**Automatic optical inspection cabinet for blister packs**

**Who and why**
- Small packing halls check filled blister packs by eye. They need a free-standing cabinet that carries packs through, inspects each by camera, passes the good ones on and takes the bad ones out.

**Packs**
- 70 mm long in the direction of travel, 120 to 178 mm wide, up to 13 mm high, with a 0.5 mm flange
- 40 to 100 g each; up to 2 kg on the conveyor

**Targets**
- 45 packs a minute
- Whole pack in one picture; defects of 1 mm visible
- Change of pack width by one operator in 5 minutes
- Camera and light set from the front, with a screen, keyboard and mouse at hand
- At least two good packs can wait at the exit; a full exit stops the machine before it jams
- Rejects go to a separate bin, emptied without opening the cabinet

**Size**
- At most 1,050 mm along the line, infeed and exit included
- At most 1,050 mm deep, bin included, and 1,700 mm high
- At most 110 kg
- Packs enter at 865 mm above the floor, to match the benches

**Site**
- Dry indoor hall with bright overhead light; level concrete floor
- 230 V, at most 300 W; shop compressed air available

**Safety**
- Moving parts out of reach to ISO 13857; emergency stop
- Withstands a 200 N sideways push at the top

**Volume and cost**
- 100 a year
- Build cost at most EUR 9,000; tooling at most EUR 5,000 in all

The designer's answer:

**Two belts with a hole between them**

The reject decides the layout. On one wide belt, a bad pack must be pushed sideways until its centre passes the front rail. That takes 113 mm of stroke. A small twin-rod cylinder is 46 mm longer than its stroke, so behind the rear rail it would end 622 mm from the front, through the back of a 600 mm cabinet. The pack would also land at the operator's door.

So I carry packs by their edges on two 15 mm belts. The ejector moves 30 mm: 12 to reach the pack, 18 to push it. Its pad ends 6 mm past the rear belt, so the pack's rear edge drops and the pack tips through the deck into a 40 degree duct. The duct leads to a bin on the rear cover. The open middle also lets photo sensors look up from below.

The main section is 440 mm long and fits between the walls. A 182 mm infeed section bolts to it outside. The main section can then be built on the bench and slid in through the left wall.

A stepper drives each section directly. With 2 kg on the belts and friction of 0.3, the pull is 6 N; at a radius of 15.75 mm that is 0.09 N m, against 0.9 N m running torque. No gearbox is needed. One turn moves the belt 99 mm, so 1,000 degrees a second gives 275 mm/s.

A motor for each belt would mean four motors and four drivers. The cost aim rules that out. Instead a 10 mm hexagon shaft runs from each motor pulley and slides through the rear pulley, so both belts turn together at every width.

**Changing the width**

The front rail moves on two 12 mm hardened shafts, 200 mm apart, in bronze bushes. A single screw in the middle would let the rail cock, because the infeed and its motor hang 215 mm outside the left shaft. Two Tr10x2 screws push it instead, tied by a toothed belt and turned by one handwheel. A motorised axis would be quicker, but 29 turns take a pack of 178 mm to one of 120 mm, and the money is better spent elsewhere.

I estimate 2.5 kg for the infeed half with its packs and the same for the main half. The left shaft then carries about 63 N and sags 0.2 mm in the middle of its 319 mm span. Belt, bed and guide rollers sit on the same rail, so they sag together.

**A gap smaller than a flange**

The clamp, the ejector and the guide rollers must catch a 0.5 mm flange without rubbing the belt. I set them 0.25 mm above it. Screw play would use that up, so milled faces set the height: the belt beds stand on ledges in the rails, and each pad rests on its rod plate by a shoulder. Four faces at 0.02, the belt at 0.05 and the rod plate or roller at 0.1 add up to 0.23. Leaving out the guide shafts' small play in their holes, the gap stays between 0.02 and 0.48 mm. That play can use up the 0.02 mm left at either end, so before release it must go into the sum, and the rod plate's tolerance must shrink to match.

This is why rails and rear support are milled from aluminium 6061 bar and the beds from acetal. At 100 a year, milling needs only jigs.

The clamp's stroke ends 177.5 mm from the front rollers, so a 178 mm pack only squeezes a soft facing by 0.5 mm. At 2.5 bar the cylinder could push with 39 N.

**Seeing the whole pack from close by**

A 5 mm lens on a 2/3 inch sensor sees about 8.8 x 145 / 5 = 255 mm from 145 mm away. A 12 mm lens would need 348 mm, which lifts the camera above the head of the chamber door, hard to reach from the front. I accept the wide angle. Camera and ring light slide on one slotted column with knobs.

The screen goes into the fascia above the chamber. Beside the cabinet, its 300 mm case would hang over the infeed or the chute. Keyboard and mouse get a drawer under the chamber. A hood over the exit keeps overhead light out.

**Openings, and a narrow cabinet**

The entry leaves a slot 20 mm high for a 13 mm pack. The clamp's pad is 190 mm behind it, where ISO 13857 asks 120. At the exit the ejector's pad is only 42 mm from the wall, so a slot alone can't protect anyone. A flap hangs there and opens only outward. Its safety switch is the sole supply of the ejector's valve coil. A hand under the lifted flap finds a slot 23.5 mm high and could also reach the clamp, 190 mm inside, so before release the clamp's coil must hang on that switch too; it isn't wired so in the model yet. Together the two 2.5 W coils would draw 0.21 A, and the switch's output gives 0.2 A. So the controller must then power one at a time, and the picture must wait until the flap has fallen.

The flap has to be light: 0.5 mm aluminium, about 36 g. A 40 g pack on the 26 degree transfer plate, with friction of 0.3, pushes with 0.39 x (0.44 - 0.27) = 0.07 N. I estimate that the flap needs 0.05 N.

Standing free, the cabinet tips at 95 x 9.81 x 0.195 / 1.505 = 121 N. To resist 200 N by weight alone, the feet would have to stand about 650 mm apart instead of 390, and people would trip over them. I give each foot a lug for an M10 floor anchor. At 200 N, two feet then pull up with about 150 N each. The anchor sits 75 mm beside the foot and 12 mm from the lug's tip, so the lug pries on it with about 1,100 N.

The shell is 1.5 mm steel DC01, laser cut, folded, welded and powder coated, with 2 mm for base and shelf. Sides of 3 mm would add about 20 kg and break the mass limit. Folded sheet needs no dedicated tools, which serves the tooling aim. The drive guards and the transfer plate are 1.5 mm stainless steel. Motors, cylinders, belts, roller tracks, camera and controls are bought.

**Wiring and building it**

Mains stays in the lower bay, with a 24 V supply for motors, one for controls and a small standby one. The emergency stop and the door switches cut the motors and vent the air, while camera and light stay on for setting. Leads rise through grommets in the rear corners, and the motor leads have slack for the width's travel. The air unit hangs outside, so condensate stays away from the electrics.

The shell is welded and coated first. The electrical plate goes in from the front, and the deck with its gantry from behind. The main conveyor slides in from the left and drops onto two dowels. Exit, cylinders and infeed follow, then fascia, doors, hood and rear covers. Two rear covers and two doors give access for service.

**Against the brief**

- Rate: to be tested. A 148 mm step takes 0.54 s and the ejector 0.30 s out and back, 0.84 s of the 1.33 s available; ramps, the wait for the flap to fall, the clamp's strokes and the picture must fit in the rest.
- Pack sizes: met at the rails, which take widths of 108 to 188 mm with 1 mm play. Rejecting the narrowest packs is to be tested.
- Load: met; 0.09 of 0.9 N m.
- Picture: the whole pack fits. Defects of 1 mm are to be tested; a 5-megapixel camera gives about 0.1 mm a pixel, but the wide angle looks at tall pockets from the side.
- Width change: to be tested. The chute's middle tracks need a key.
- Setting from the front: met for this picture, through the chamber door. At the top of the camera's travel its knob is 16.5 mm above the door opening.
- Exit: three packs fit. A fourth holds the flap open and stops both belts.
- Reject bin: met; it lifts off its shelf at the back.
- Size: met, at 913 mm along the line, 952 deep and 1,505 high. Belt top: met, 864.5 mm.
- Mass: 95 kg by estimate, to be weighed.
- Power: met; 7.0 A at 24 V is 168 W, about 200 W from the mains.
- Push of 200 N: missed standing free, at 121 N. Anchored, it isn't shown yet: the lug bends at its hole with 150 x 75 / 78 = 144 MPa, and the foot's steel and the anchor's hold at 1,100 N must be confirmed. The buyer must also be asked whether the floor may be drilled.
- Emergency stop: met; its two contacts open the safety relay, which cuts both motor drivers and vents the air.
- ISO 13857: missed at the infeed, where the end idlers and the top of the left snub idler are bare, and in the main section, whose end idlers lie less than 20 mm inside the walls and whose snub idlers and drive can be reached under the lifted flap. Before release, fixed guards that follow the width must cover them all. Their shape has still to be worked out: on the main section, a pair like the infeed's drive guards would run into a photo sensor, and with the rails fully closed the infeed's front idler passes only 3.5 mm from the entry guard's tongue. The model doesn't yet have these guards, nor the clamp's cut-off at the flap.
- Cost and tooling: not costed; parts, assembly and jigs must be priced against EUR 9,000 and EUR 5,000 before release. Direct drives, one motor for two belts, hand adjustment and folded sheet serve it.

The weakest point is the flap: it has little force to spare with the lightest packs, so I test that first.

design.py (build123d, millimetres) builds the pieces and their assembly, and ends with product, the parts list, where each made piece names the folder of its shop programs. Its other words: bodies: what moves as one, the first standing still; joins: how the copies of a body hold; joints: a tree, each at 0 in the pose drawn; stops: copies that meet at the end of a range; couples: gears, screws, belts and cables; cables: drawn only; order: each copy with the way it comes from, and how far; show: about six seconds of the product at work; carries: the load of its use; yearly: how many are made in a year; spec: the ratings, loads, sizes and flows of such a product; drives: what moves each axis; tools: tool points with their payload. Part 1 of 6:

FILE: design.py
"""Inline optical inspection cabinet: two edge-belt conveyor sections, one camera, a clamp, an ejector and a roller chute."""

import math
from functools import cache

from build123d import *


# Sheet gauges; every bend has an inside radius of one thickness
SHELL = 1.5
COVER = 1.2
HEAVY = 2
EDGE_BREAK = 0.3  # metal blanks too large for the tumbler have their cut edges brushed to this radius before folding and coating; drawn square

# Cabinet: y = 0 is its front face, x = 0 its middle
WIDTH = 450
DEPTH = 600
BOTTOM = 40  # on levelling feet
TOP = 1505
TOP_RADIUS = 50
POST = 40
REVEAL = 21.5  # from the front face to the back of posts and cross rails
HALF = WIDTH / 2
INSIDE = HALF - SHELL
OPENING = HALF - POST
CROSS_RAIL = 40
LOWER_SILL, LOWER_HEAD = 87, 592
CHAMBER_SILL, CHAMBER_HEAD = 731, 1156
DRAWER_SILL, DRAWER_HEAD = LOWER_HEAD + CROSS_RAIL, CHAMBER_SILL - CROSS_RAIL
ROOF_FRONT = 120  # where the fascia and the posts meet the roof
LINER_TOP = TOP - TOP_RADIUS - 5
LINER_FLANGE_TOP = 1285  # leaves room behind the post's switches
PASSAGE_Y, PASSAGE_TOP = (50, 500), 900  # the conveyor goes in through the left side, and the entry guard then closes it
EXIT_Y, PACK_SLOT_Z = (240, 442), (852, 881)  # the right side lets only a pack through
FEET, FOOT_PLATE = [(x, y) for x in (-195, 195) for y in (75, 540)], (48, 4)
FOOT_LUG, FOOT_LUG_TURNS = (75, 24, 11), (121, 90, 59, 90)  # reach, width and hole; four M10 floor anchors keep the slim cabinet from tipping
MAINS_X, MAINS_Z = -150, 65
SHELF_TOP = 755
SHELF_FRONT, SHELF_SKIRT = 28, 30  # clears the door's heel
GROMMETS, GROMMET_HOLE = [(x, y) for x in (-201, 201) for y in (520, 565)], 30
BEARER_Y, BEARERS_Z, BEARER_STUD = 421.5, (170, 560), 155
REAR_COVERS = {"lower": (90, 712), "upper": (715, 1462)}
REAR_COVER_HALF, REAR_SCREW_X = 212, 201
REAR_SCREWS_Z = {name: (low + 55, (low + high) / 2, high - 55) for name, (low, high) in REAR_COVERS.items()}
FAN_Z = 200
REGULATOR_AT, REGULATOR_STUD = (-HALF, 465, 600), 62  # outside on the left wall, so that neither air nor condensate enters the electrical bay
AIR_INLET_AT, WALL_SLEEVES = (-HALF, 380, 1030), [(-HALF, 485, z) for z in (690, 510)]

# Doors and drawer
DOOR_X = (-180.5, 182.5)
HINGE_X, HINGE_Y = -168, 10  # the door's corner swings past the post with 2 to spare, of which coats, pivot play, bends and welding take 1.2
DOOR_SWING = 180 - 2 * math.degrees(math.atan2(HINGE_Y, OPENING + HINGE_X))  # until the face meets the post
BUSH_FLANGE, BUSH_SPIGOT, BUSH_D, DOOR_PLAY = 2, 3.5, 8, 1.2  # the play outlasts welding and coating
BUFFER, BUFFER_SQUEEZE = (6, 50, 3), 1  # foam between door and striker
DOORS = {"chamber": (CHAMBER_SILL, CHAMBER_HEAD), "lower": (LOWER_SILL, LOWER_HEAD)}
LATCH_X, LATCH_Z = 135, {"chamber": 941, "lower": 336}
LATCH_SIZE, LATCH_BODY, LATCH_SPINDLE, LATCH_SCREWS = (88, 30), (76, 24), 19, (-28, -4)
STRIKER_X, STRIKER_HALF, DOOR_SENSOR = (158, 215), 45, (170, -28)
WINDOW_AT, WINDOW_SIZE, WINDOW_RADIUS = (-20, 942), (220, 354), 20
PANE_SIZE, PANE = (262, 384), 3
PANE_STUDS_X, PANE_STUDS_Z = (-121, 121), (-170, 0, 170)
DRAWER_Z = (DRAWER_SILL + DRAWER_HEAD) / 2
DRAWER_FRONT, PULL = (365, 54), (80, 28)
TRAY_DEPTH, TRAY_HEIGHT, SLIDE_Y = 325, 43, 22
SLIDE_ROOM = 13.2  # ball slides take 12.7 to 13.5 a side, and 13.0 is left after coating

# Fascia and controls
MONITOR_Z, MONITOR_OPENING, SCREEN = 1337, (278, 162), (261, 146)
MONITOR_CASE, VESA = (300, 185, 32), 75  # VESA MIS-D 75
MONITOR_STUDS = [(x, MONITOR_Z + z) for x in (-168, 168) for z in (-35, 35)]
FASCIA_HALF, FASCIA_SCREW_Y, FASCIA_SCREWS_Z = OPENING - 0.8, 10.5, (1190, 1420)  # a washer fills the gap at each screw
BUTTON_Z, BUTTON_PITCH = 1205, 70
BUTTONS_X = [(k - 1.5) * BUTTON_PITCH for k in range(4)]
BUTTON_HOLE, BUTTON_KEY = 22.3, (3.2, 24.1)  # IEC 60947-5-1, D22
LEGEND = 0.5
SWITCH_X, SELECTORS_Z, TOGGLE_Z = POST / 2 - HALF, (1408, 1360), 1309

# Hood over the chute
HOOD_X, HOOD_Y, HOOD_Z = (229, 425), (30, DEPTH - 30), (863, 1243)
HOOD_LEG, HOOD_ARCH, HOOD_CORNER = 16, 922, 4
HOOD_SCREW_X, HOOD_SCREWS_Z, BAYONET = 245, (1002, 1213), 10
HOOD_HOLES_X, HOOD_HOLES_Z = (258, 276, 371, 389), 929
LUG_WIDTH = 16

# Exit flap: under the hood, on two more of its lugs
FLAP, FLAP_X, FLAP_Y, FLAP_Z = 0.5, 255, (238, 448), (849, 929)  # thickness, and its outer faces
FLAP_AXIS_Z, FLAP_PLAY, FLAP_TOP, FLAP_SKID = 920, 1, 22, 8
FLAP_LUGS_Y = (FLAP_Y[0] + FLAP + FLAP_PLAY + BUSH_FLANGE, FLAP_Y[1] - FLAP - FLAP_PLAY - BUSH_FLANGE)
FLAP_HEEL = (FLAP_X - FLAP - HOOD_SCREW_X, FLAP_Z[1] - FLAP_AXIS_Z)  # the edge that meets the lugs when it is wide open
FLAP_SWING = 180 - math.degrees(math.asin(LUG_WIDTH / 2 / math.hypot(*FLAP_HEEL)) + math.atan2(FLAP_HEEL[1], FLAP_HEEL[0]))
FLAP_SENSOR_AT, FLAP_SENSOR_GAP = (400, 893), 2.5  # it lets go once the flap is 7 open

# Deck and supports
DECK, DECK_HALF, DECK_Y = 10, 182, (SHELF_FRONT, 590)
DECK_TOP = SHELF_TOP + DECK
DECK_BOLTS = [(x, y) for x in (-165, 165) for y in (70, 520)]
SUPPORT, FRONT_SUPPORT_Y, REAR_SUPPORT_Y = 12, 108, 470
FRONT_SUPPORT_HALF, FRONT_SUPPORT_TOP, REAR_SUPPORT_TOP = 135, 835, 865
SUPPORT_ARCH = (66, 25)
SUPPORT_SCREW_X, SUPPORT_GRIP, SUPPORT_COUNTERBORE = 122, 52, 9  # screwed down from above
SUPPORT_DOWEL_X, DOWEL, DOWEL_LENGTH, DOWEL_PROUD = 60, 6, 16, 7  # only the rear support is dowelled; the guide shafts place the front one
SUPPORT_SCREWS = [(x, y + SUPPORT / 2) for y in (FRONT_SUPPORT_Y, REAR_SUPPORT_Y) for x in (-SUPPORT_SCREW_X, SUPPORT_SCREW_X)]
SUPPORT_DOWELS = [(x, REAR_SUPPORT_Y + SUPPORT / 2) for x in (-SUPPORT_DOWEL_X, SUPPORT_DOWEL_X)]
MILLED_CORNER, LEAD_IN = 4.5, 0.3
DOWEL_PRESS, BEARING_PRESS = 0.02, 0.01  # interference
DOWEL_SLIP, LINK_DOWEL_SLIP = 0.03, 0.02  # clearance
SLOT_SLIP, SLOT_TRAVEL = 0.04, 1  # one dowel of each pair lies in a slot that points at the other's hole, so their distance needn't match
SUPPORT_SLOT, DOWEL_SEAT = DOWEL + SLOT_SLIP, DOWEL_PROUD + 1.5  # width and depth

# Conveyor: heights on the rails count from the drive axis
DRIVE_Z = 800
RAIL, RAIL_TOP, RAIL_BOTTOM, MOTOR_TAB = 8, 63, -4, (76, 30)
FRONT_RAIL_Y, RAIL_GAP = 245, 186
FRONT_FACE = FRONT_RAIL_Y + RAIL
REAR_FACE = FRONT_FACE + RAIL_GAP
LINE_Y = FRONT_FACE + RAIL_GAP / 2
MAIN_LENGTH, INFEED_LENGTH = 440, 182
RAIL_MIDDLE = {INFEED_LENGTH: 0, MAIN_LENGTH: -2}  # from the drive axis; the main belts turn 5 short of the right wall
RAIL_ENDS = {length: (middle - length / 2, middle + length / 2) for length, middle in RAIL_MIDDLE.items()}
INFEED_X = RAIL_ENDS[MAIN_LENGTH][0] - 2 - INFEED_LENGTH / 2
SECTIONS = [(INFEED_X, INFEED_LENGTH), (0, MAIN_LENGTH)]
BELT, BELT_WIDTH = 1.5, 15
BELT_TOP = DRIVE_Z + RAIL_TOP + BELT
PULLEY_D = 30
IDLER_D, IDLER_LENGTH, IDLER_GAP, IDLER_INSET = 20, 17, 0.5, 11
IDLER_Z = RAIL_TOP - IDLER_D / 2
SNUB_X, SNUB_Z, SNUB_SLOT = 42, 34, (21.5, 46.5)
TENSION_SLOT, NUT_TRACK = (5.3, RAIL), (8.2, 4.5)  # width and depth
BED_WIDTH, BED_HEIGHT, BED_SCREW_Z = 17, 15, 54
BED_REBATE = 1  # each bed stands on a ledge this deep in its rail
BED_SCREWS = {INFEED_LENGTH: (-50, 50), MAIN_LENGTH: (-160, 0, 160)}
LINK_INSET, LINK_HOLES_Z, LINK = 18, (11, 31, 51), 6
LINK_SIZE, LINK_DOWEL, LINK_DOWELS = (76, 56), 4, [(7, 21), (29, 45)]  # two dowels in each rail, by their distance from its end and their height
LINK_SLOT = LINK_DOWEL + SLOT_SLIP  # for the lower one
SPARE_HOLES_X, SPARE_HOLES_Z = (33, 56, 78), (5, 14)
ROLLER_D, ROLLER_PITCH, ROLLER_STUD = 15, 16.4, 4.5
# Milled faces, not screws, set the gap over the belt: ledge, bed, rear support and pad's shoulder 0.02 each, belt 0.05, rod plate or roller 0.1
SKIM = 0.25  # tyres and pads stand this far over the belt, within 0.23 either way, so that they catch a blister's 0.5 flange
ROLLER_CONE = (3, 4.5)  # width and height of the lead-in for a pack laid on by hand
MOTOR_PULLEY_LENGTH, PULLEY_SPIGOT, SET_SCREW_AT = 40, 12, 9
COUPLING_D, COUPLING_LENGTH, COUPLING_SEAT, COUPLING_FLAT = 25, 30, 12, 0.8  # a flat this deep in each bore carries the torque
RETAINER, RETAINER_D, SHOULDER_BORE = 2, 48, 25  # each rear pulley's bearing lies between a shoulder in its rail and this ring
RETAINER_SCREWS = [(19.5 * math.cos(math.radians(a)), 19.5 * math.sin(math.radians(a))) for a in (90, 210, 330)]
CROSS_SHAFT_AF, CROSS_SHAFT_END, CROSS_SHAFT_NECK = 10, 200, (9.5, 95)  # round and smooth as far as the rear pulley never comes

# Width adjustment
WIDTH_RANGE = (-10, 70)
GUIDE_X, GUIDE_Z, GUIDE_D, LEAD_Z, LEAD = 100, 23, 12, -3, 2
BUSH_BODY, BUSH_LENGTH, BUSH_COLLAR, BUSH_BOLTS = 26, 33, 5, 18
NUT_BODY, NUT_LENGTH, NUT_FLANGE, NUT_BOLTS = 16, 20, 4, 12.5
COLLAR = 8
SPACER_X, SPACER_Z = 155, 20
TENSIONER, TENSIONER_TRAVEL = (-68, 782), 8
BEARING_FLOAT = 0.3  # behind the rear bearings, so that the screws' length doesn't preload them
WIDTH_PULLEY_Y, HANDWHEEL_Y, HANDWHEEL_D = FRONT_SUPPORT_Y - 1, 84, 80

# Clamp, ejector and sensors
# The clamp's stroke ends 177.5 from the front rollers, so a 178 pack feels only 0.5 of sponge, about 10 N. The ejector's ends 6 past the rear belt
CYLINDERS = {"clamp": (0, 10), "ejector": (148, 30)}  # place along the line and stroke
CYLINDER_Y, CYLINDER_BOLTS, CYLINDER_HEIGHT, ROD_PLATE = 463.5, 17, 17, 8
REED, REED_X = (4, 20), 10  # a reed switch for each end of the stroke, in slots along the cylinder's top
PAD_Z, PAD_SCREWS, FACING = 6.5, 14, 3
PAD, PAD_SHOULDER, ROD_PLATE_TOP = (70, 8, 19), 4, CYLINDER_HEIGHT - 0.5  # the pad's shoulder rests on the rod plate's top
PAD_FOOT = BELT_TOP + SKIM - REAR_SUPPORT_TOP - PAD_Z  # its underside, from its screws
SENSORS_X, SENSOR_SCREW_Z, SENSOR_SHELF, SENSOR_REACH, SENSOR_SCREWS = (-62, 62), 5, 22, 31, 5.5
PART = (70, 178, 8)

# Reject slide: a pack pushed off the rear belt tips through deck and shelf and leaves at the back
REJECT_X, REJECT_Y, REJECT_SLOPE = CYLINDERS["ejector"][0], (340, 440), 40
REJECT_LENGTH, REJECT_WIDTH, REJECT_WALL, REJECT_HEEL = 357, 104, 78, 8
REJECT_MOUTH = 21  # leaves a slot of 20 like the entry's, 360 from the ejector, where ISO 13857 asks 120
REJECT_START, REJECT_OUTLET_Z = REJECT_Y[0] - 10, (516, 557)  # the rear cover fits round the duct's spout
DEFLECTOR_X, DEFLECTOR_Z, DEFLECTOR_WIDTH, DEFLECTOR_SLOPE, DEFLECTOR_LENGTH = 156, (823, 839), 60, 45, 67
DEFLECTOR_SCREWS = [(x, 832) for x in (-18, 18)]
BIN, BIN_X, BIN_Z, BIN_PLAY, BIN_CHEEK = (200, 300, 170), 106, 315, 2, (140, 25)  # a Euro container 300 x 200 on a shelf, with room to lift it out under the spout

# Infeed plate and chute
INFEED_PLATE, INFEED_PLATE_X, INFEED_PLATE_Y = 3, (-396, -150), (180, 465)
INFEED_PLATE_SCREWS = [(-168, 205), (-168, 390)]
TRANSFER_Y, TRANSFER_EARS, TRANSFER_Z = (244, 442), 28, (831, 854.5)
TRANSFER_SLOPE, TRANSFER_LENGTH = 26, 56  # from 7 under the belt's top, aimed at the top of the fourth wheel
TRANSFER_SCREWS = [(y, 842) for y in (TRANSFER_Y[0] - 18, TRANSFER_Y[1] + 18)]
BRACKET_X, BRACKET_Y, CHEEK_X, CHEEK_HEIGHT = (120, 395), (222, 466), (125, 360), 44
BRACKET_SCREWS = [(135, BRACKET_Y[0] + 13), (135, BRACKET_Y[1] - 13)]
CHUTE_AT, CHUTE_SLOPE = (227.5, 210, 811), 14
CHUTE_LENGTH, CHUTE_WIDTH, CHUTE_WALL, CHUTE_FENCE = 278, 270, 25, 53
TRACKS_Y = [CHUTE_WIDTH / 2 + (k - 1.5) * 75 for k in range(4)]
TRACK_LENGTH, TRACK_SCREWS = 266, (188, 252)  # both screws lie beyond the bracket, where a key reaches them from below
TRACK_NUT = (80, 14, 3)
TRACK_TRAVEL = 40  # the two middle tracks move back for narrow packs
STOP, STOPS_Y, STOP_SCREWS, STOP_SCREW_Z = (8, 70, 41), (41, CHUTE_WIDTH - 41), 22, 15

# Guards at the infeed
GUARD_Y, GUARD_Z = (28, 522), (769, 915)
GUARD_SCREWS = [(y, z) for y in (GUARD_Y[0] + 10, GUARD_Y[1] - 10) for z in (785, 895)]
GATE_Y, GATE_SILL, TONGUE_Y, TONGUE_TOP = (222, 463), 793, (344, 413), 861  # over the tongue a slot of 20 is left for the pack
SHUTTER_X, SHUTTER_Y, SHUTTER_Z, SHUTTER_GAP = -229, (145, 345), (772, 885), 279
SHUTTER_TAB, SHUTTER_SCREWS = (31, 24), (-17, -30)
SHAFT_CAP, SHAFT_CAP_FOOT, SHAFT_CAP_Y = (74, 56, 52), 18, 491  # length, width, height
SHAFT_CAP_SCREWS = (-38, 38)
# The coupling guard on the front rail slides inside the shaft guard on the rear rail; their sizes count from the drive axis and the rail's inner face
DRIVE_GUARD_X, DRIVE_GUARD_Z, DRIVE_GUARD_PLAY, DRIVE_GUARD_LENGTHS = (-44, 79), (-28, 20), 2, (98, 94)
NIP_LIP_Y, NIP_LIP_TOP, NIP_SLOT = 19, 46, (35, 11)  # the snubs' screws pass the lip from this far out, in a slot this high
DRIVE_GUARD_FEET, DRIVE_GUARD_FOOT_TOP = (-28, 36), 13
COUPLING_GUARD_SCREWS = [(-SPARE_HOLES_X[0], SPARE_HOLES_Z[0]), (SPARE_HOLES_X[1], SPARE_HOLES_Z[0])]
SHAFT_GUARD_SCREWS = [(x, 5) for x in (-36, 46)]

# Gantry and optics
BEAM = 30  # 30 x 30 profile with 8 mm slots
GANTRY_X, GANTRY_Y, GANTRY_Z, BEAM_FRONT = 137, 570, 990, 60
CAMERA_X, COLUMN_Y, COLUMN_Z = -32, 417, (930, 1200)
COLUMN = (40, 20)  # 20 x 40 profile with 6 mm slots
CROSS_BEAM_Y, CROSS_BEAM_Z = COLUMN_Y + COLUMN[1] / 2 + BEAM / 2, GANTRY_Z + 1.5 * BEAM
CAMERA_Y = 345
SLIDER, SLIDER_WEB, SLIDER_BOLTS, ARM_BOLTS = (60, 26, 25), 8, 24.5, 18
CAMERA_SLIDER_Z, CAMERA_RANGE, LIGHT_RANGE = 1070, (-10, 90), (-40, 40)
HOLDER_HEIGHT, HOLDER_FRONT = 40, -10
CAMERA, CAMERA_LENGTH, CAMERA_SEAT, CAMERA_SCREWS = 29, 42, 3.5, [(-10, 14), (10, 34)]
RING_TOP, RING_D, RING_BORE, RING_HEIGHT, RING_WALL, RING_BACK, DIFFUSER = 1005, 104, 54, 21, 2, 6.4, 3
ARM = 5
RING_BOLT_CIRCLE = 79
RING_BOLTS = [(RING_BOLT_CIRCLE / 2 * math.cos(math.radians(a)), RING_BOLT_CIRCLE / 2 * math.sin(math.radians(a))) for a in (55, 125)]
RING_BOARD_SCREWS = [(RING_BOLT_CIRCLE / 2 * math.cos(math.radians(a)), RING_BOLT_CIRCLE / 2 * math.sin(math.radians(a))) for a in (90, 180, 270)]
BOARD = 1.6
VALVES_Y, DUCT_Y, DUCT_LENGTH = 230, 220, 300

PLATE_Z, PLATE_SIZE, PLATE = sum(BEARERS_Z) / 2, (336, 440), 4  # thick enough to be tapped M4
STANDOFF = 10
DIN_RAIL_AT, DIN_RAIL_SCREWS = 135, (-155, 155)
SUPPLIES_AT = [(-85, -125), (85, -125)]  # their terminals face outward
DRIVERS_AT, DRIVER_SCREWS = [(-125, 0), (-5, 0)], 55
INTERFACE_AT, INTERFACE_SIZE = (120, 0), (80, 60)
INTERFACE_SCREWS = [(x, y) for x in (-35, 35) for y in (-25, 25)]
INTERFACE_PLUGS = {"supply": (-22, -19), "inputs": (-22, 19), "light": (20, 19), "clamp": (20, 0), "ejector": (20, -19)}  # no two alike, so that no lead fits another's socket
COMPUTER_Y, COMPUTER = 180, (260, 200, 90)
COMPUTER_SCREWS = [(x, y) for x in (-138, 138) for y in (-60, 60)]

# Metric fasteners: pitch, clearance hole, and head or nut sizes
PITCH = {3: 0.5, 4: 0.7, 5: 0.8, 6: 1, 8: 1.25, 12: 1.75}
CLEAR = {3: 3.4, 4: 4.5, 5: 5.5, 6: 6.6, 8: 9, 12: 13}
CAP_HEAD = {3: (5.5, 2.5), 4: (7, 3), 5: (8.5, 4), 6: (10, 5), 8: (13, 6)}
BUTTON_HEAD = {3: (5.7, 1.65, 2), 4: (7.6, 2.2, 2.5), 5: (9.5, 2.75, 3), 6: (10.5, 3.3, 4)}
NUT = {4: (7, 3.2), 6: (10, 5.2), 12: (18, 10.8)}
FLANGED = {4: (7, 4.6, 10), 5: (8, 5.4, 11.8), 6: (10, 6.6, 14.2)}  # across flats, height, flange
THICK_WASHER = (6.4, 17, 3)  # DIN 7349 M6
WASHER = {3: (3.2, 7, 0.5), 4: (4.3, 9, 0.8), 5: (5.3, 10, 1), 6: (6.4, 12, 1.6), 8: (8.4, 16, 1.6)}
CLINCH = {4: (5.4, 7.9), 5: (6.4, 8.7)}
BEARING = {625: (5, 8.5, 16, 5), 608: (8, 12.5, 22, 7), 6902: (15, 19.2, 28, 7)}  # bore, inner ring, outside, width
SEAT = {number: sizes[2] - BEARING_PRESS * (2 if number == 6902 else 1) for number, sizes in BEARING.items()}  # the rear pulleys' seats come out as M7

# Catalogue sizes of bought units
STEPPER_NEMA_S = 56.4  # side of the square flange
STEPPER_NEMA_L = 56  # body length behind the flange's face
STEPPER_NEMA_P = 47.14  # pitch of the four screw holes
STEPPER_NEMA_HOLE = 5.1  # screw hole: thread's diameter (NEMA 8 to 17, tapped) or through hole (23, 34)
STEPPER_NEMA_DEEP = 5  # depth of the screw hole
STEPPER_NEMA_PILOT = 38.1  # centring boss's diameter
STEPPER_NEMA_PH = 1.6  # centring boss's height
STEPPER_NEMA_D = 8  # shaft diameter
STEPPER_NEMA_SL = 21  # shaft's length from the flange's face
STEPPER_NEMA_FLAT = 7.5  # from the flat, or the keyway's floor, to the shaft's far side; equal to D if round
STEPPER_NEMA_CUT = 8  # width of the flat or keyway
STEPPER_NEMA_CL = 15  # length of the flat or keyway from the shaft's end
STEPPER_NEMA_FRONT = 5  # front end cap's thickness
STEPPER_NEMA_REAR = 14  # rear end cap's thickness
STEPPER_NEMA_CH = 4  # chamfer of the four corners
STEPPER_NEMA_HEAD = 4.8  # room cut in the corners for screw heads, radius; 0 if the holes are tapped
STEPPER_NEMA_WIRE = 1.5  # lead's outer diameter
STEPPER_NEMA_CASE = (23.5, 15)  # place of a case screw in the rear cap
STEPPER_NEMA_PACKS = 5  # packs of laminations that show on the stator
INDUSTRIAL_PUSH_BUTTON_BEZEL = 29.5  # bezel diameter
INDUSTRIAL_PUSH_BUTTON_BEZEL_H = 11  # bezel height
INDUSTRIAL_PUSH_BUTTON_THREAD = 22  # barrel thread, major diameter
INDUSTRIAL_PUSH_BUTTON_BUTTON = 22.5  # button diameter
INDUSTRIAL_PUSH_BUTTON_RAISE = 0  # button's top above the bezel
INDUSTRIAL_PUSH_BUTTON_TRAVEL = 4  # button travel
INDUSTRIAL_PUSH_BUTTON_PANEL = 2  # panel thickness for which the nut is drawn
INDUSTRIAL_PUSH_BUTTON_BLOCKS = [-10]  # x of each contact block's middle
INDUSTRIAL_PUSH_BUTTON_BLOCK_L = 40  # contact block length, along y
INDUSTRIAL_PUSH_BUTTON_DEPTH = 52  # depth behind the panel's front
EMERGENCY_STOP_D = 22  # threaded body in the hole
EMERGENCY_STOP_COLLAR = 29.5  # collar diameter
EMERGENCY_STOP_COLLAR_H = 11  # collar height
EMERGENCY_STOP_HEAD = 40  # mushroom head diameter
EMERGENCY_STOP_HEAD_H = 19  # head height
EMERGENCY_STOP_CAP = 19  # cap in the middle of the head
EMERGENCY_STOP_RISE = 39  # head's top above the panel, without a key
EMERGENCY_STOP_TRAVEL = 5  # travel to the latch
EMERGENCY_STOP_KEY_D = 0  # lock barrel in the head, 0 for twist release
EMERGENCY_STOP_PANEL = 2  # panel thickness that it is drawn for
EMERGENCY_STOP_MAX_PANEL = 5  # thickest panel
EMERGENCY_STOP_NUT = 29  # fixing ring diameter
EMERGENCY_STOP_NUT_H = 6  # fixing ring height
EMERGENCY_STOP_DEEP = 47  # depth behind the panel's front, without solder tabs
EMERGENCY_STOP_BLOCK_W = 10  # width of one contact block
EMERGENCY_STOP_BLOCK_L = 38  # length of the contact blocks
EMERGENCY_STOP_BLOCKS = 2  # contact blocks side by side
EMERGENCY_STOP_SCREW = 5.5  # head of a terminal screw, turned from behind (0: solder tabs)
EMERGENCY_STOP_TERM_W = 0  # solder tab's width (0: screw terminals)
EMERGENCY_STOP_TERM_T = 0  # solder tab's thickness
EMERGENCY_STOP_TERM_L = 0  # solder tab's length
BALL_BEARING_SLIDE_H = 35  # height of the slide
BALL_BEARING_SLIDE_L = 300  # length, shut
BALL_BEARING_SLIDE_DEEP = 12.7  # thickness, from cabinet to drawer
BALL_BEARING_SLIDE_T = 1.0  # steel thickness
BALL_BEARING_SLIDE_BALL = 3.2  # ball diameter
BALL_BEARING_SLIDE_MH = 28  # height of the middle rail
BALL_BEARING_SLIDE_DH = 21  # height of the drawer rail
BALL_BEARING_SLIDE_CX = [37, 165, 261]  # screw holes of the cabinet rail, back from the front end
BALL_BEARING_SLIDE_DX = [35, 150, 265]  # screw holes of the drawer rail, back from the front end
BALL_BEARING_SLIDE_HOLE = 4.5  # screw hole
LEVELLING_FOOT_M = 12  # thread diameter, M
LEVELLING_FOOT_PITCH = 1.75  # thread pitch
LEVELLING_FOOT_STUD = 50  # length of thread above the hexagon
LEVELLING_FOOT_D = 50  # base diameter
LEVELLING_FOOT_H = 28  # height from the floor to the hexagon's top
LEVELLING_FOOT_RIM = 4.0  # height of the base's rim
LEVELLING_FOOT_AF = 17  # hexagon for the spanner, across flats
LEVELLING_FOOT_HEX = 7  # height of the hexagon
LEVELLING_FOOT_BALL = 16  # ball diameter
LEVELLING_FOOT_PAD = 0  # thickness of the rubber pad under the base, 0 for none
POWER_SUPPLY_ENCLOSED_L = 159  # length
POWER_SUPPLY_ENCLOSED_W = 97  # width
POWER_SUPPLY_ENCLOSED_H = 30  # height
POWER_SUPPLY_ENCLOSED_HOLES = [[-58.5, -38.5], [-58.5, 38.5], [58.5, -38.5], [58.5, 38.5]]  # threaded holes in the base, x and y
POWER_SUPPLY_ENCLOSED_THREAD = 3  # their thread
POWER_SUPPLY_ENCLOSED_SCREW_IN = 2  # how deep a screw may enter the base
POWER_SUPPLY_ENCLOSED_ENDS = 7  # screw terminals
POWER_SUPPLY_ENCLOSED_PITCH = 9.5  # terminals, centre to centre
POWER_SUPPLY_ENCLOSED_STEP = 17  # length of the terminals' end
POWER_SUPPLY_ENCLOSED_VENTS = [16, 10]  # ventilation holes along and across
POWER_SUPPLY_ENCLOSED_VENT_X = -8.5  # middle of the ventilation holes
POWER_SUPPLY_ENCLOSED_FAN = []  # fan diameter; none if it cools by itself
FAN_S = 120  # side of the square frame
FAN_T = 25  # depth of the frame
FAN_P = 105  # pitch of the four screw holes
FAN_HOLE = 4.3  # screw hole
FAN_FL = 4  # thickness of each of the two flanges
FAN_BORE = 115.6  # air duct's inner diameter
FAN_HUB = 42  # rotor hub's diameter
FAN_BLADES = 7  # blades
FAN_ARMS = 4  # struts that hold the motor
FAN_ARM = 3.4  # depth of the struts
FAN_WIRE = 1.5  # lead's outer diameter
TIMING_PULLEY_TEETH = 30  # teeth
TIMING_PULLEY_OD = 27.89  # diameter over the teeth
TIMING_PULLEY_DEPTH = 1.28  # groove depth
TIMING_PULLEY_TOP = 2  # groove width at the mouth
TIMING_PULLEY_BOT = 1.84  # groove width at the bottom
TIMING_PULLEY_ROUND = 0.88  # groove corner radius
TIMING_PULLEY_FACE = 10.3  # width between the flanges
TIMING_PULLEY_FD = 32  # flange diameter
TIMING_PULLEY_FT = 1.2  # flange thickness
TIMING_PULLEY_HUB = 20  # hub diameter
TIMING_PULLEY_HUBL = 7.5  # hub length
TIMING_PULLEY_L = 20.2  # length overall
TIMING_PULLEY_BORE = 8  # bore, H8
TIMING_PULLEY_KEYW = 0  # keyway width, 0 if none
TIMING_PULLEY_KEYH = 0  # keyway depth in the hub, 0 if none
TIMING_PULLEY_SCREW = 4  # set screw thread
TIMING_PULLEY_SCREWL = 5  # set screw length
TIMING_PULLEY_SOCKET = 2  # hexagon key across flats
WELD_STUD_M = 4  # thread, major diameter
WELD_STUD_PITCH = 0.7  # thread pitch
WELD_STUD_L = 12  # length from the sheet, flange included
WELD_STUD_FLANGE = 5.5  # flange diameter
WELD_STUD_H = 1  # flange thickness, 0.7 to 1.4
EXTERNAL_CIRCLIP_T = 1  # ring thickness
EXTERNAL_CIRCLIP_LUG = 3.6  # height of the lugs, across the ring
EXTERNAL_CIRCLIP_B = 2.2  # ring's width opposite the gap
EXTERNAL_CIRCLIP_HOLE = 1.7  # plier holes
EXTERNAL_CIRCLIP_WIDE = 3.4  # width of a lug, along the ring
EXTERNAL_CIRCLIP_GROOVE = 14.3  # groove diameter
EXTERNAL_CIRCLIP_GAP = 3.3  # gap between the lugs, fitted

EAST, WEST, BACK, FRONT, UP, DOWN = (1, 0, 0), (-1, 0, 0), (0, 1, 0), (0, -1, 0), (0, 0, 1), (0, 0, -1)
STANDING = (Align.CENTER, Align.CENTER, Align.MIN)
CUT = Mode.SUBTRACT


def at(point, way=UP, x=None):
    """A place whose z axis points that way."""
    return Location(Plane(point, x_dir=x or (BACK if abs(way[0]) else EAST), z_dir=way))


def span(size, middle=0):
    return (middle - size / 2, middle + size / 2)


def block(x, y, z, mode=Mode.ADD):
    """A box between two values on each axis."""
    with Locations((min(x), min(y), min(z))):
        Box(abs(x[1] - x[0]), abs(y[1] - y[0]), abs(z[1] - z[0]), align=(Align.MIN,) * 3, mode=mode)


def rods(points, way, d, length, mode=Mode.ADD):
    with Locations(*[at(point, way) for point in points]):
        Cylinder(d / 2, length, align=STANDING, mode=mode)


def holes(points, way, d, depth):
    rods(points, way, d, depth, CUT)


def seats(points, way, d, depth):
    """Bores with a lead-in chamfer."""
    holes(points, way, d, depth)
    with Locations(*[at(point, way) for point in points]):
        Cone(d / 2 + LEAD_IN, d / 2, LEAD_IN, align=STANDING, mode=CUT)


def slotted_seat(start, end, way, width, depth):
    """A slot between two centres, with a lead-in chamfer."""
    for mouth, amount, taper in ((width, depth, 0), (width + 2 * LEAD_IN, LEAD_IN, 45)):
        with BuildSketch(Plane((start + end) / 2, x_dir=end - start, z_dir=way)) as slot:
            SlotCenterToCenter((end - start).length, mouth)
        extrude(slot.sketch, amount=amount, taper=taper, mode=CUT)


def tapped(points, way, d, depth):
    """Blind threads, with the tap drill going two pitches further."""
    holes(points, way, d, depth)
    holes(points, way, d - PITCH[d], depth + 2 * PITCH[d])


def fold(start, end, out, up, t, height, radius=None):
    """A square bend and its leg along an edge of the sheet's outer face: it leaves toward out, turns toward up and ends height above that face."""
    start, end, outer = Vector(start), Vector(end), radius or 2 * t
    with BuildSketch(Plane(start, x_dir=out, z_dir=Vector(out).cross(Vector(up)))) as section:
        with Locations((0, outer)):
            Circle(outer)
            Circle(outer - t, mode=CUT)
        Rectangle(outer, outer, align=(Align.MIN, Align.MIN), mode=Mode.INTERSECT)
        with Locations((outer - t, outer)):
            Rectangle(t, height - outer, align=(Align.MIN, Align.MIN))
    extrude(section.sketch, amount=(end - start).length, dir=(end - start).normalized())


def slant_fold(start, end, out, up, t, angle, leg):
    """A bend through any angle, placed like a square one, and a leg of this length beyond it."""
    start, end = Vector(start), Vector(end)
    with BuildSketch(Plane(start, x_dir=out, z_dir=Vector(out).cross(Vector(up)))) as section:
        with BuildLine():
            outer = CenterArc((0, 2 * t), 2 * t, -90, angle)
            inner = CenterArc((0, 2 * t), t, -90, angle)
            along = (outer % 1) * leg
            Polyline(outer @ 1, outer @ 1 + along, inner @ 1 + along, inner @ 1)
            Line(outer @ 0, inner @ 0)
        make_face()
    extrude(section.sketch, amount=(end - start).length, dir=(end - start).normalized())


def opening(x, y, z, radius, t):
    """Cuts a rounded window between two values of y and of z through a sheet that starts at x."""
    with BuildSketch(Plane.YZ.offset(x)) as window:
        with Locations((sum(y) / 2, sum(z) / 2)):
            RectangleRounded(y[1] - y[0], z[1] - z[0], radius)
    extrude(window.sketch, amount=t, mode=CUT)


def front_pan(x, z, t, depth):
    """A face on y = 0 with its four edges folded back."""
    x0, x1, z0, z1 = x[0] + 2 * t, x[1] - 2 * t, z[0] + 2 * t, z[1] - 2 * t
    block((x0, x1), (0, t), (z0, z1))
    fold((x0, 0, z0), (x0, 0, z1), WEST, BACK, t, depth)
    fold((x1, 0, z0), (x1, 0, z1), EAST, BACK, t, depth)
    fold((x0, 0, z0), (x1, 0, z0), DOWN, BACK, t, depth)
    fold((x0, 0, z1), (x1, 0, z1), UP, BACK, t, depth)


def channel(length, width, height, t):
    """A channel along x, its web on z = 0 and its legs up."""
    (x0, x1), flat = span(length), width / 2 - 2 * t
    block((x0, x1), (-flat, flat), (0, t))
    fold((x0, flat, 0), (x1, flat, 0), BACK, UP, t, height)
    fold((x0, -flat, 0), (x1, -flat, 0), FRONT, UP, t, height)


def turned(points):
    """Revolves an outline of (radius, z) about z."""
    with BuildSketch(Plane.XZ) as outline:
        with BuildLine():
            Polyline(*points, close=True)
        make_face()
    revolve(outline.sketch.faces(), Axis.Z)


def hexagon(across, z, mode=Mode.ADD):
    with BuildSketch(Plane.XY.offset(z[0])) as outline:
        RegularPolygon(across / 2, 6, major_radius=False)
    extrude(outline.sketch, amount=z[1] - z[0], mode=mode)


# Welded shell


def make_front_frame():
    """Posts and cross strips in one sheet, so that the front shows no seam; the posts' ends roll over the shoulder."""
    shoulder = TOP - TOP_RADIUS
    with BuildPart() as frame:
        block((-HALF, HALF), (0, SHELL), (BOTTOM, shoulder))
        fold((-HALF, 0, shoulder), (HALF, 0, shoulder), UP, BACK, SHELL, ROOF_FRONT, TOP_RADIUS)
        for z in ((LOWER_SILL, LOWER_HEAD), (DRAWER_SILL, DRAWER_HEAD), (CHAMBER_SILL, TOP)):
            block((-OPENING, OPENING), (0, ROOF_FRONT), z, CUT)
        holes([(SWITCH_X, 0, z) for z in SELECTORS_Z], BACK, 16.2, SHELL)  # 16 mm control units
        holes([(SWITCH_X, 0, TOGGLE_Z)], BACK, 6.2, SHELL)
    return frame.part


def make_roof():
    """Welded on last, to the sides and the posts' ends."""
    rear = DEPTH - 2 * SHELL
    with BuildPart() as roof:
        block((-HALF, HALF), (ROOF_FRONT, rear), (TOP - SHELL, TOP))
        fold((-HALF, rear, TOP), (HALF, rear, TOP), BACK, DOWN, SHELL, POST)
    return roof.part


def side_panel():
    """What both sides share, drawn as the right one."""
    rear = DEPTH - 2 * SHELL
    with BuildPart() as side:
        with BuildSketch(Plane.YZ.offset(INSIDE)) as outline:
            with Locations((SHELL, BOTTOM)):
                Rectangle(rear - SHELL, TOP - SHELL - BOTTOM, align=(Align.MIN, Align.MIN))
            fillet(outline.vertices().group_by(Axis.Y)[-1].sort_by(Axis.X)[0], TOP_RADIUS - SHELL)
        extrude(amount=SHELL)
        fold((HALF, rear, LOWER_SILL), (HALF, rear, TOP - POST), BACK, WEST, SHELL, POST)
        holes([(REAR_SCREW_X, DEPTH, z) for row in REAR_SCREWS_Z.values() for z in row], FRONT, CLINCH[4][0], SHELL)
    return side.part


def make_right_side():
    with BuildPart() as side:
        add(side_panel())
        opening(INSIDE, EXIT_Y, PACK_SLOT_Z, 2, SHELL)
        opening(INSIDE, (BRACKET_Y[0] - 2, BRACKET_Y[1] + 2), (DECK_TOP, CHUTE_AT[2]), 2, SHELL)  # bracket and chute close it from outside
        holes([(HALF, *p) for p in TRANSFER_SCREWS], WEST, CLINCH[4][0], SHELL)
        holes([(HALF, *FLAP_SENSOR_AT)], WEST, 12.2, SHELL)
        block(span(REJECT_WIDTH, REJECT_X), (DEPTH - SHELL, DEPTH), REJECT_OUTLET_Z, CUT)
    return side.part


def make_left_side():
    with BuildPart() as side:
        add(mirror(side_panel(), Plane.YZ, mode=Mode.PRIVATE))
        opening(-HALF, PASSAGE_Y, (DECK_TOP, PASSAGE_TOP), 8, SHELL)
        holes([(-HALF, *p) for p in GUARD_SCREWS], EAST, CLINCH[4][0], SHELL)
        holes([(-HALF, y, REGULATOR_AT[2]) for y in span(2 * REGULATOR_STUD, REGULATOR_AT[1])], EAST, 6, SHELL)
        holes(WALL_SLEEVES, EAST, RING_LEAD, SHELL)
        holes([AIR_INLET_AT], EAST, 14.2, SHELL)  # M14 bulkhead union
    return side.part


def make_right_liner():
    """Closes the post to a box."""
    bend = REVEAL - 2 * SHELL
    with BuildPart() as liner:
        block((OPENING, OPENING + SHELL), (SHELL, bend), (BOTTOM + HEAVY, LINER_TOP))
        fold((OPENING, bend, BOTTOM + HEAVY), (OPENING, bend, LINER_FLANGE_TOP), BACK, EAST, SHELL, INSIDE - OPENING)
        holes([(OPENING, FASCIA_SCREW_Y, z) for z in FASCIA_SCREWS_Z], EAST, CLINCH[4][0], SHELL)
    return liner.part


def make_left_liner():
    with BuildPart() as liner:
        add(mirror(make_right_liner(), Plane.YZ, mode=Mode.PRIVATE))
    return liner.part


def make_cross_rail():
    with BuildPart() as rail:
        channel(2 * OPENING, CROSS_RAIL, REVEAL - SHELL, SHELL)
        holes([(HINGE_X, -CROSS_RAIL / 2, REVEAL - HINGE_Y)], BACK, CLINCH[5][0], CROSS_RAIL)
    return rail.part


def make_base():
    x, rear, height = INSIDE - 2 * HEAVY, DEPTH - 2 * HEAVY, LOWER_SILL - BOTTOM
    with BuildPart() as base:
        block((-x, x), (SHELL, rear), (BOTTOM, BOTTOM + HEAVY))
        fold((x, REVEAL + 2, BOTTOM), (x, rear, BOTTOM), EAST, UP, HEAVY, height)
        fold((-x, REVEAL + 2, BOTTOM), (-x, rear, BOTTOM), WEST, UP, HEAVY, height)
        fold((-x, rear, BOTTOM), (x, rear, BOTTOM), BACK, UP, HEAVY, height)
        holes([(*foot, BOTTOM) for foot in FEET], UP, CLEAR[12], HEAVY)
        holes([(u, COMPUTER_Y + v, BOTTOM) for u, v in COMPUTER_SCREWS], UP, CLINCH[4][0], HEAVY)
        holes([(MAINS_X, DEPTH, MAINS_Z)], FRONT, 16.2, HEAVY)  # M16 gland
    return base.part


def make_foot_plate():
    """Spreads a foot's load into the base."""
    with BuildPart() as plate:
        with BuildSketch():
            RectangleRounded(FOOT_PLATE[0], FOOT_PLATE[0], 4)
            Circle(CLEAR[12] / 2, mode=CUT)
        extrude(amount=FOOT_PLATE[1])
    return plate.part


def make_shelf():
    x, front, rear = INSIDE - 2 * HEAVY, SHELF_FRONT + 2 * HEAVY, DEPTH - 4 * HEAVY
    with BuildPart() as shelf:
        block((-x, x), (front, rear), (SHELF_TOP - HEAVY, SHELF_TOP))
        fold((x, front, SHELF_TOP), (x, rear, SHELF_TOP), EAST, DOWN, HEAVY, SHELF_SKIRT)
        fold((-x, front, SHELF_TOP), (-x, rear, SHELF_TOP), WEST, DOWN, HEAVY, SHELF_SKIRT)
        fold((-x, front, SHELF_TOP), (x, front, SHELF_TOP), FRONT, DOWN, HEAVY, SHELF_SKIRT)
        fold((-x, rear, SHELF_TOP), (x, rear, SHELF_TOP), BACK, DOWN, HEAVY, SHELF_SKIRT)
        holes([(*bolt, SHELF_TOP) for bolt in DECK_BOLTS], DOWN, CLEAR[8], HEAVY)
        holes([(u, GANTRY_Y, SHELF_TOP) for u in (-GANTRY_X, GANTRY_X)], DOWN, 18, HEAVY)
        holes([(*grommet, SHELF_TOP) for grommet in GROMMETS], DOWN, GROMMET_HOLE, HEAVY)
        with BuildSketch(Plane.XY.offset(SHELF_TOP)):
            with Locations((REJECT_X, sum(REJECT_Y) / 2)):
                RectangleRounded(REJECT_WIDTH - 4, REJECT_Y[1] - REJECT_Y[0], 3)
        extrude(amount=-HEAVY, mode=CUT)
    return shelf.part


REJECT_GRADE = math.tan(math.radians(REJECT_SLOPE))
WALL_PEAK = Vector((REJECT_WALL - REJECT_HEEL) / REJECT_GRADE - REJECT_LENGTH / 2, 0, REJECT_WALL)
WALL_MOUTH = Vector(REJECT_LENGTH / 2 - (REJECT_MOUTH - REJECT_HEEL) * REJECT_GRADE, 0, REJECT_MOUTH)


def make_reject_slide():
    """Runs downhill along x. Its walls are cut to lie under the shelf, then under their lid; its end is a spout that reaches through the rear cover over the bin."""
    half = REJECT_LENGTH / 2
    with BuildPart() as slide:
        channel(REJECT_LENGTH, REJECT_WIDTH, REJECT_WALL, SHELL)
        with BuildSketch(Plane.XZ):
            Polygon((-half, 0), (half, 0), (half, REJECT_HEEL), (WALL_MOUTH.X, WALL_MOUTH.Z), (WALL_PEAK.X, WALL_PEAK.Z), (-half, REJECT_HEEL), align=None)
        extrude(amount=REJECT_WIDTH, both=True, mode=Mode.INTERSECT)
    return slide.part


def make_reject_lid():
    """Closes the slide to a duct, so that neither hands nor scraps get from it into the electrical bay."""
    with BuildPart() as lid:
        Box(round((WALL_MOUTH - WALL_PEAK).length) - 4, REJECT_WIDTH - SHELL, SHELL, align=STANDING)
        holes([(0, 0, 0)], UP, 12.2, SHELL)
    return lid.part


def make_bin_shelf():
    """Runs along x from the lower rear cover, to which floor and cheeks are welded."""
    length, width, (root, lip) = BIN[1] + 4 * BIN_PLAY, BIN[0] + 2 * (BIN_PLAY + SHELL), BIN_CHEEK
    with BuildPart() as shelf:
        channel(length, width, root, SHELL)
        with BuildSketch(Plane.XZ):
            Polygon((-length / 2, 0), (length / 2, 0), (length / 2, lip), (-length / 2, root), align=None)
        extrude(amount=width, both=True, mode=Mode.INTERSECT)
        fold((length / 2, 2 * SHELL - width / 2, 0), (length / 2, width / 2 - 2 * SHELL, 0), EAST, UP, SHELL, lip)
    return shelf.part


def make_bearer():
    with BuildPart() as bearer:
        channel(2 * INSIDE, CROSS_RAIL, 20, SHELL)
        holes([(x, 0, 0) for x in (-BEARER_STUD, BEARER_STUD)], UP, 6, SHELL)
    return bearer.part


def make_slide_carrier():
    length = BALL_BEARING_SLIDE_L
    with BuildPart() as carrier:
        channel(length, 51, INSIDE - OPENING, SHELL)
        holes([(length / 2 - x, 0, 0) for x in BALL_BEARING_SLIDE_CX[::2]], UP, CLINCH[4][0], SHELL)
    return carrier.part


def make_striker():
    """The door shuts against a foam strip on its front, and the latch's cam turns in behind it."""
    with BuildPart() as striker:
        with BuildSketch():
            with Locations((sum(STRIKER_X) / 2, 0)):
                RectangleRounded(STRIKER_X[1] - STRIKER_X[0], 2 * STRIKER_HALF, 4)
            with Locations(DOOR_SENSOR):
                Circle(12.2 / 2, mode=CUT)
        extrude(amount=HEAVY)
    return striker.part


def make_hood_lug():
    """Its foot lies on the cabinet's side, x = 0; the hood or the exit flap hangs on its face, y = 0."""
    with BuildPart() as lug:
        block((0, HEAVY), (2 * HEAVY, 24), span(LUG_WIDTH))
        fold((0, 2 * HEAVY, -LUG_WIDTH / 2), (0, 2 * HEAVY, LUG_WIDTH / 2), FRONT, EAST, HEAVY, HOOD_SCREW_X - HALF)
        with BuildSketch(Plane.XZ):  # a round end, about which the flap swings
            with Locations((HOOD_SCREW_X - HALF, 0)):
                Circle(LUG_WIDTH / 2)
        extrude(amount=-HEAVY)
        holes([(HOOD_SCREW_X - HALF, 0, 0)], BACK, CLINCH[5][0], HEAVY)
    return lug.part


# Fascia, doors, drawer, covers and hood


def button_hole(mode):
    Circle(BUTTON_HOLE / 2, mode=mode)
    Rectangle(BUTTON_KEY[0], BUTTON_KEY[1] - BUTTON_HOLE / 2, align=(Align.CENTER, Align.MIN), mode=mode)


def make_fascia():
    x, low, shoulder = FASCIA_HALF - 2 * SHELL, CHAMBER_HEAD + 2 * SHELL, TOP - TOP_RADIUS
    with BuildPart() as fascia:
        block((-x, x), (0, SHELL), (low, shoulder))
        fold((-x, 0, shoulder), (x, 0, shoulder), UP, BACK, SHELL, ROOF_FRONT - 1, TOP_RADIUS)
        fold((-x, 0, low), (x, 0, low), DOWN, BACK, SHELL, 20)
        fold((x, 0, low), (x, 0, LINER_TOP), EAST, BACK, SHELL, 20)
        fold((-x, 0, low), (-x, 0, LINER_TOP), WEST, BACK, SHELL, 20)
        block(span(MONITOR_OPENING[0]), (0, SHELL), span(MONITOR_OPENING[1], MONITOR_Z), CUT)
        with BuildSketch(Plane.XZ):
            with Locations(*[(u, BUTTON_Z) for u in BUTTONS_X]):
                button_hole(Mode.ADD)
        extrude(amount=-SHELL, mode=CUT)
        holes([(-FASCIA_HALF, FASCIA_SCREW_Y, z) for z in FASCIA_SCREWS_Z], EAST, CLEAR[4], 2 * FASCIA_HALF)
        holes([(HINGE_X, HINGE_Y, CHAMBER_HEAD)], UP, CLINCH[5][0], SHELL)
    return fascia.part

def make_monitor_bracket():
    """A hat over the monitor's back; its feet lie on y = 0."""
    back, leg, (z0, z1) = MONITOR_CASE[2] + SHELL, MONITOR_CASE[0] / 2 + 4, span(100)
    with BuildPart() as bracket:
        block(span(2 * leg - 4 * SHELL), (back - SHELL, back), (z0, z1))
        for side, way in ((1, EAST), (-1, WEST)):
            x = side * (leg - 2 * SHELL)
            fold((x, back, z0), (x, back, z1), way, FRONT, SHELL, back - 2 * SHELL)
            x = side * (leg - SHELL)
            fold((x, 2 * SHELL, z0), (x, 2 * SHELL, z1), FRONT, way, SHELL, 25)
        holes([(x, back, z) for x in span(VESA) for z in span(VESA)], FRONT, CLEAR[4], SHELL)
        holes([(x, 0, z - MONITOR_Z) for x, z in MONITOR_STUDS], BACK, 6, SHELL)
    return bracket.part


def door_leaf(name):
    sill, head = DOORS[name]
    z = (sill + BUSH_FLANGE, head - BUSH_FLANGE - DOOR_PLAY)
    front_pan(DOOR_X, z, COVER, REVEAL - BUFFER[2] + BUFFER_SQUEEZE)
    holes([(HINGE_X, HINGE_Y, sill)], UP, BUSH_D + 0.2, head - sill)
    with BuildSketch(Plane.XZ) as cutout:
        with Locations((LATCH_X, LATCH_Z[name])):
            SlotOverall(LATCH_BODY[0] + 0.5, LATCH_BODY[1] + 0.5, rotation=90)
    extrude(cutout.sketch, amount=-COVER, mode=CUT)


def make_chamber_door():
    with BuildPart() as door:
        door_leaf("chamber")
        with BuildSketch(Plane.XZ):
            with Locations(WINDOW_AT):
                RectangleRounded(*WINDOW_SIZE, WINDOW_RADIUS)
        extrude(amount=-COVER, mode=CUT)
    return door.part


def make_lower_door():
    with BuildPart() as door:
        door_leaf("lower")
    return door.part


PIVOT_BORE, BUSH_TOP = 5.2, BUSH_FLANGE + BUSH_SPIGOT
HINGE_BUSH = [(BUSH_D / 2 - 0.35, BUSH_TOP), (BUSH_D / 2 - 0.05, BUSH_TOP - 0.3), (BUSH_D / 2 - 0.05, BUSH_FLANGE), (6, BUSH_FLANGE), (6, 0)]


def make_hinge_bush():
    with BuildPart() as bush:
        turned([(0, BUSH_TOP), *HINGE_BUSH, (0, 0)])
        Hole(PIVOT_BORE / 2)
    return bush.part


def make_window():
    with BuildPart() as pane:
        with BuildSketch():
            RectangleRounded(*PANE_SIZE, 6)
            with Locations(*[(x, z) for x in PANE_STUDS_X for z in PANE_STUDS_Z]):
                Circle(3.5, mode=CUT)  # room to expand round the studs
        extrude(amount=PANE)
    return pane.part


def make_window_strip():
    with BuildPart() as strip:
        with BuildSketch():
            RectangleRounded(16, PANE_SIZE[1], 2)
            with Locations(*[(0, z) for z in PANE_STUDS_Z]):
                Circle(CLEAR[4] / 2, mode=CUT)
        extrude(amount=SHELL)
    return strip.part


def make_drawer_front():
    with BuildPart() as front:
        front_pan(span(DRAWER_FRONT[0]), span(DRAWER_FRONT[1]), COVER, 15)
        block(span(PULL[0]), (0, COVER), span(PULL[1]), CUT)
    return front.part


def make_drawer_pull():
    """A cup behind the front's cut-out, taller than it so that fingers catch the edge."""
    with BuildPart() as pull:
        front_pan(span(PULL[0] + 8), span(PULL[1] + 10), COVER, 14)
    return pull.part


def make_drawer_tray():
    x, low, rear = OPENING - SLIDE_ROOM - 2 * COVER, -TRAY_HEIGHT / 2, TRAY_DEPTH - 2 * COVER
    with BuildPart() as tray:
        block((-x, x), (COVER, rear), (low, low + COVER))
        fold((x, COVER, low), (x, rear, low), EAST, UP, COVER, TRAY_HEIGHT)
        fold((-x, COVER, low), (-x, rear, low), WEST, UP, COVER, TRAY_HEIGHT)
        fold((-x, rear, low), (x, rear, low), BACK, UP, COVER, TRAY_HEIGHT)
        holes([(-OPENING, SLIDE_Y + y, 0) for y in BALL_BEARING_SLIDE_DX[::2]], EAST, CLINCH[4][0], 2 * OPENING)
    return tray.part


def rear_cover(name):
    """Lies on y = 0; its two stiffening flanges reach in between the side panels."""
    low, high = REAR_COVERS[name][0] + 2 * COVER, REAR_COVERS[name][1] - 2 * COVER
    block(span(2 * REAR_COVER_HALF), (0, COVER), (low, high))
    fold((5 - OPENING, COVER, low), (OPENING - 5, COVER, low), DOWN, FRONT, COVER, 14)
    fold((5 - OPENING, COVER, high), (OPENING - 5, COVER, high), UP, FRONT, COVER, 14)
    holes([(x, 0, z) for x in (-REAR_SCREW_X, REAR_SCREW_X) for z in REAR_SCREWS_Z[name]], BACK, CLEAR[4] + 1, COVER)
    with BuildSketch(Plane.XZ) as vents:
        with Locations((0, high - 50)), GridLocations(90, 12, 3, 5):
            SlotOverall(75, 5)
    extrude(vents.sketch, amount=-COVER, mode=CUT)


def make_upper_rear_cover():
    with BuildPart() as cover:
        rear_cover("upper")
    return cover.part


def make_lower_rear_cover():
    with BuildPart() as cover:
        rear_cover("lower")
        with BuildSketch(Plane.XZ):
            with Locations((REJECT_X, sum(REJECT_OUTLET_Z) / 2)):
                RectangleRounded(REJECT_WIDTH + 2, REJECT_OUTLET_Z[1] - REJECT_OUTLET_Z[0], 1)
        extrude(amount=-COVER, mode=CUT)
        holes([(0, 0, FAN_Z)], BACK, FAN_BORE, COVER)
        holes([(x, 0, FAN_Z + z) for x in span(FAN_P) for z in span(FAN_P)], BACK, CLEAR[4], COVER)
    return cover.part


def make_hood():
    """Shields the outfeed opening from room light; it drops onto four screws through bayonet slots."""
    (left, right), (front, rear), (low, high) = HOOD_X, HOOD_Y, HOOD_Z
    with BuildPart() as hood:
        block((right - COVER, right), (front + 2 * COVER, rear - 2 * COVER), HOOD_Z)
        fold((right, front + 2 * COVER, low), (right, front + 2 * COVER, high), FRONT, WEST, COVER, right - left)
        fold((right, rear - 2 * COVER, low), (right, rear - 2 * COVER, high), BACK, WEST, COVER, right - left)
        block((left, right - HOOD_LEG), HOOD_Y, (low, HOOD_ARCH), CUT)
        corners = [(left, HOOD_ARCH), (right - HOOD_LEG, low)]
        fillet([edge for edge in hood.edges().filter_by(Axis.Y) if any(math.dist((edge.center().X, edge.center().Z), p) < 0.01 for p in corners)], HOOD_CORNER)
        with BuildSketch(Plane.XZ.offset(-front)):
            for z in HOOD_SCREWS_Z:
                with Locations((HOOD_SCREW_X, z - BAYONET / 2 - 0.25)):
                    SlotCenterToCenter(BAYONET, 5.5, rotation=90)
                with Locations((HOOD_SCREW_X - 10, z - BAYONET - 0.25)):
                    SlotCenterToCenter(20, 5.5)
        extrude(amount=front - rear, mode=CUT)
        holes([(x, front, HOOD_HOLES_Z) for x in HOOD_HOLES_X], BACK, 3.2, rear - front)
    return hood.part


def make_hood_top():
    with BuildPart() as lid:
        with BuildSketch() as outline:
            Rectangle(HOOD_X[1] - HOOD_X[0], HOOD_Y[1] - HOOD_Y[0], align=(Align.MIN, Align.MIN))
            fillet(outline.vertices().group_by(Axis.X)[-1], 2 * COVER)
        extrude(amount=COVER)
    return lid.part


SUPPLY_SCREWS = [(x + u, y + v) for x, y in SUPPLIES_AT for u, v in POWER_SUPPLY_ENCLOSED_HOLES]
PLATE_TAPS = [*((x, DIN_RAIL_AT) for x in DIN_RAIL_SCREWS), *((x, y + v) for x, y in DRIVERS_AT for v in (-DRIVER_SCREWS, DRIVER_SCREWS))]
STANDOFFS = [(INTERFACE_AT[0] + u, INTERFACE_AT[1] + v) for u, v in INTERFACE_SCREWS]
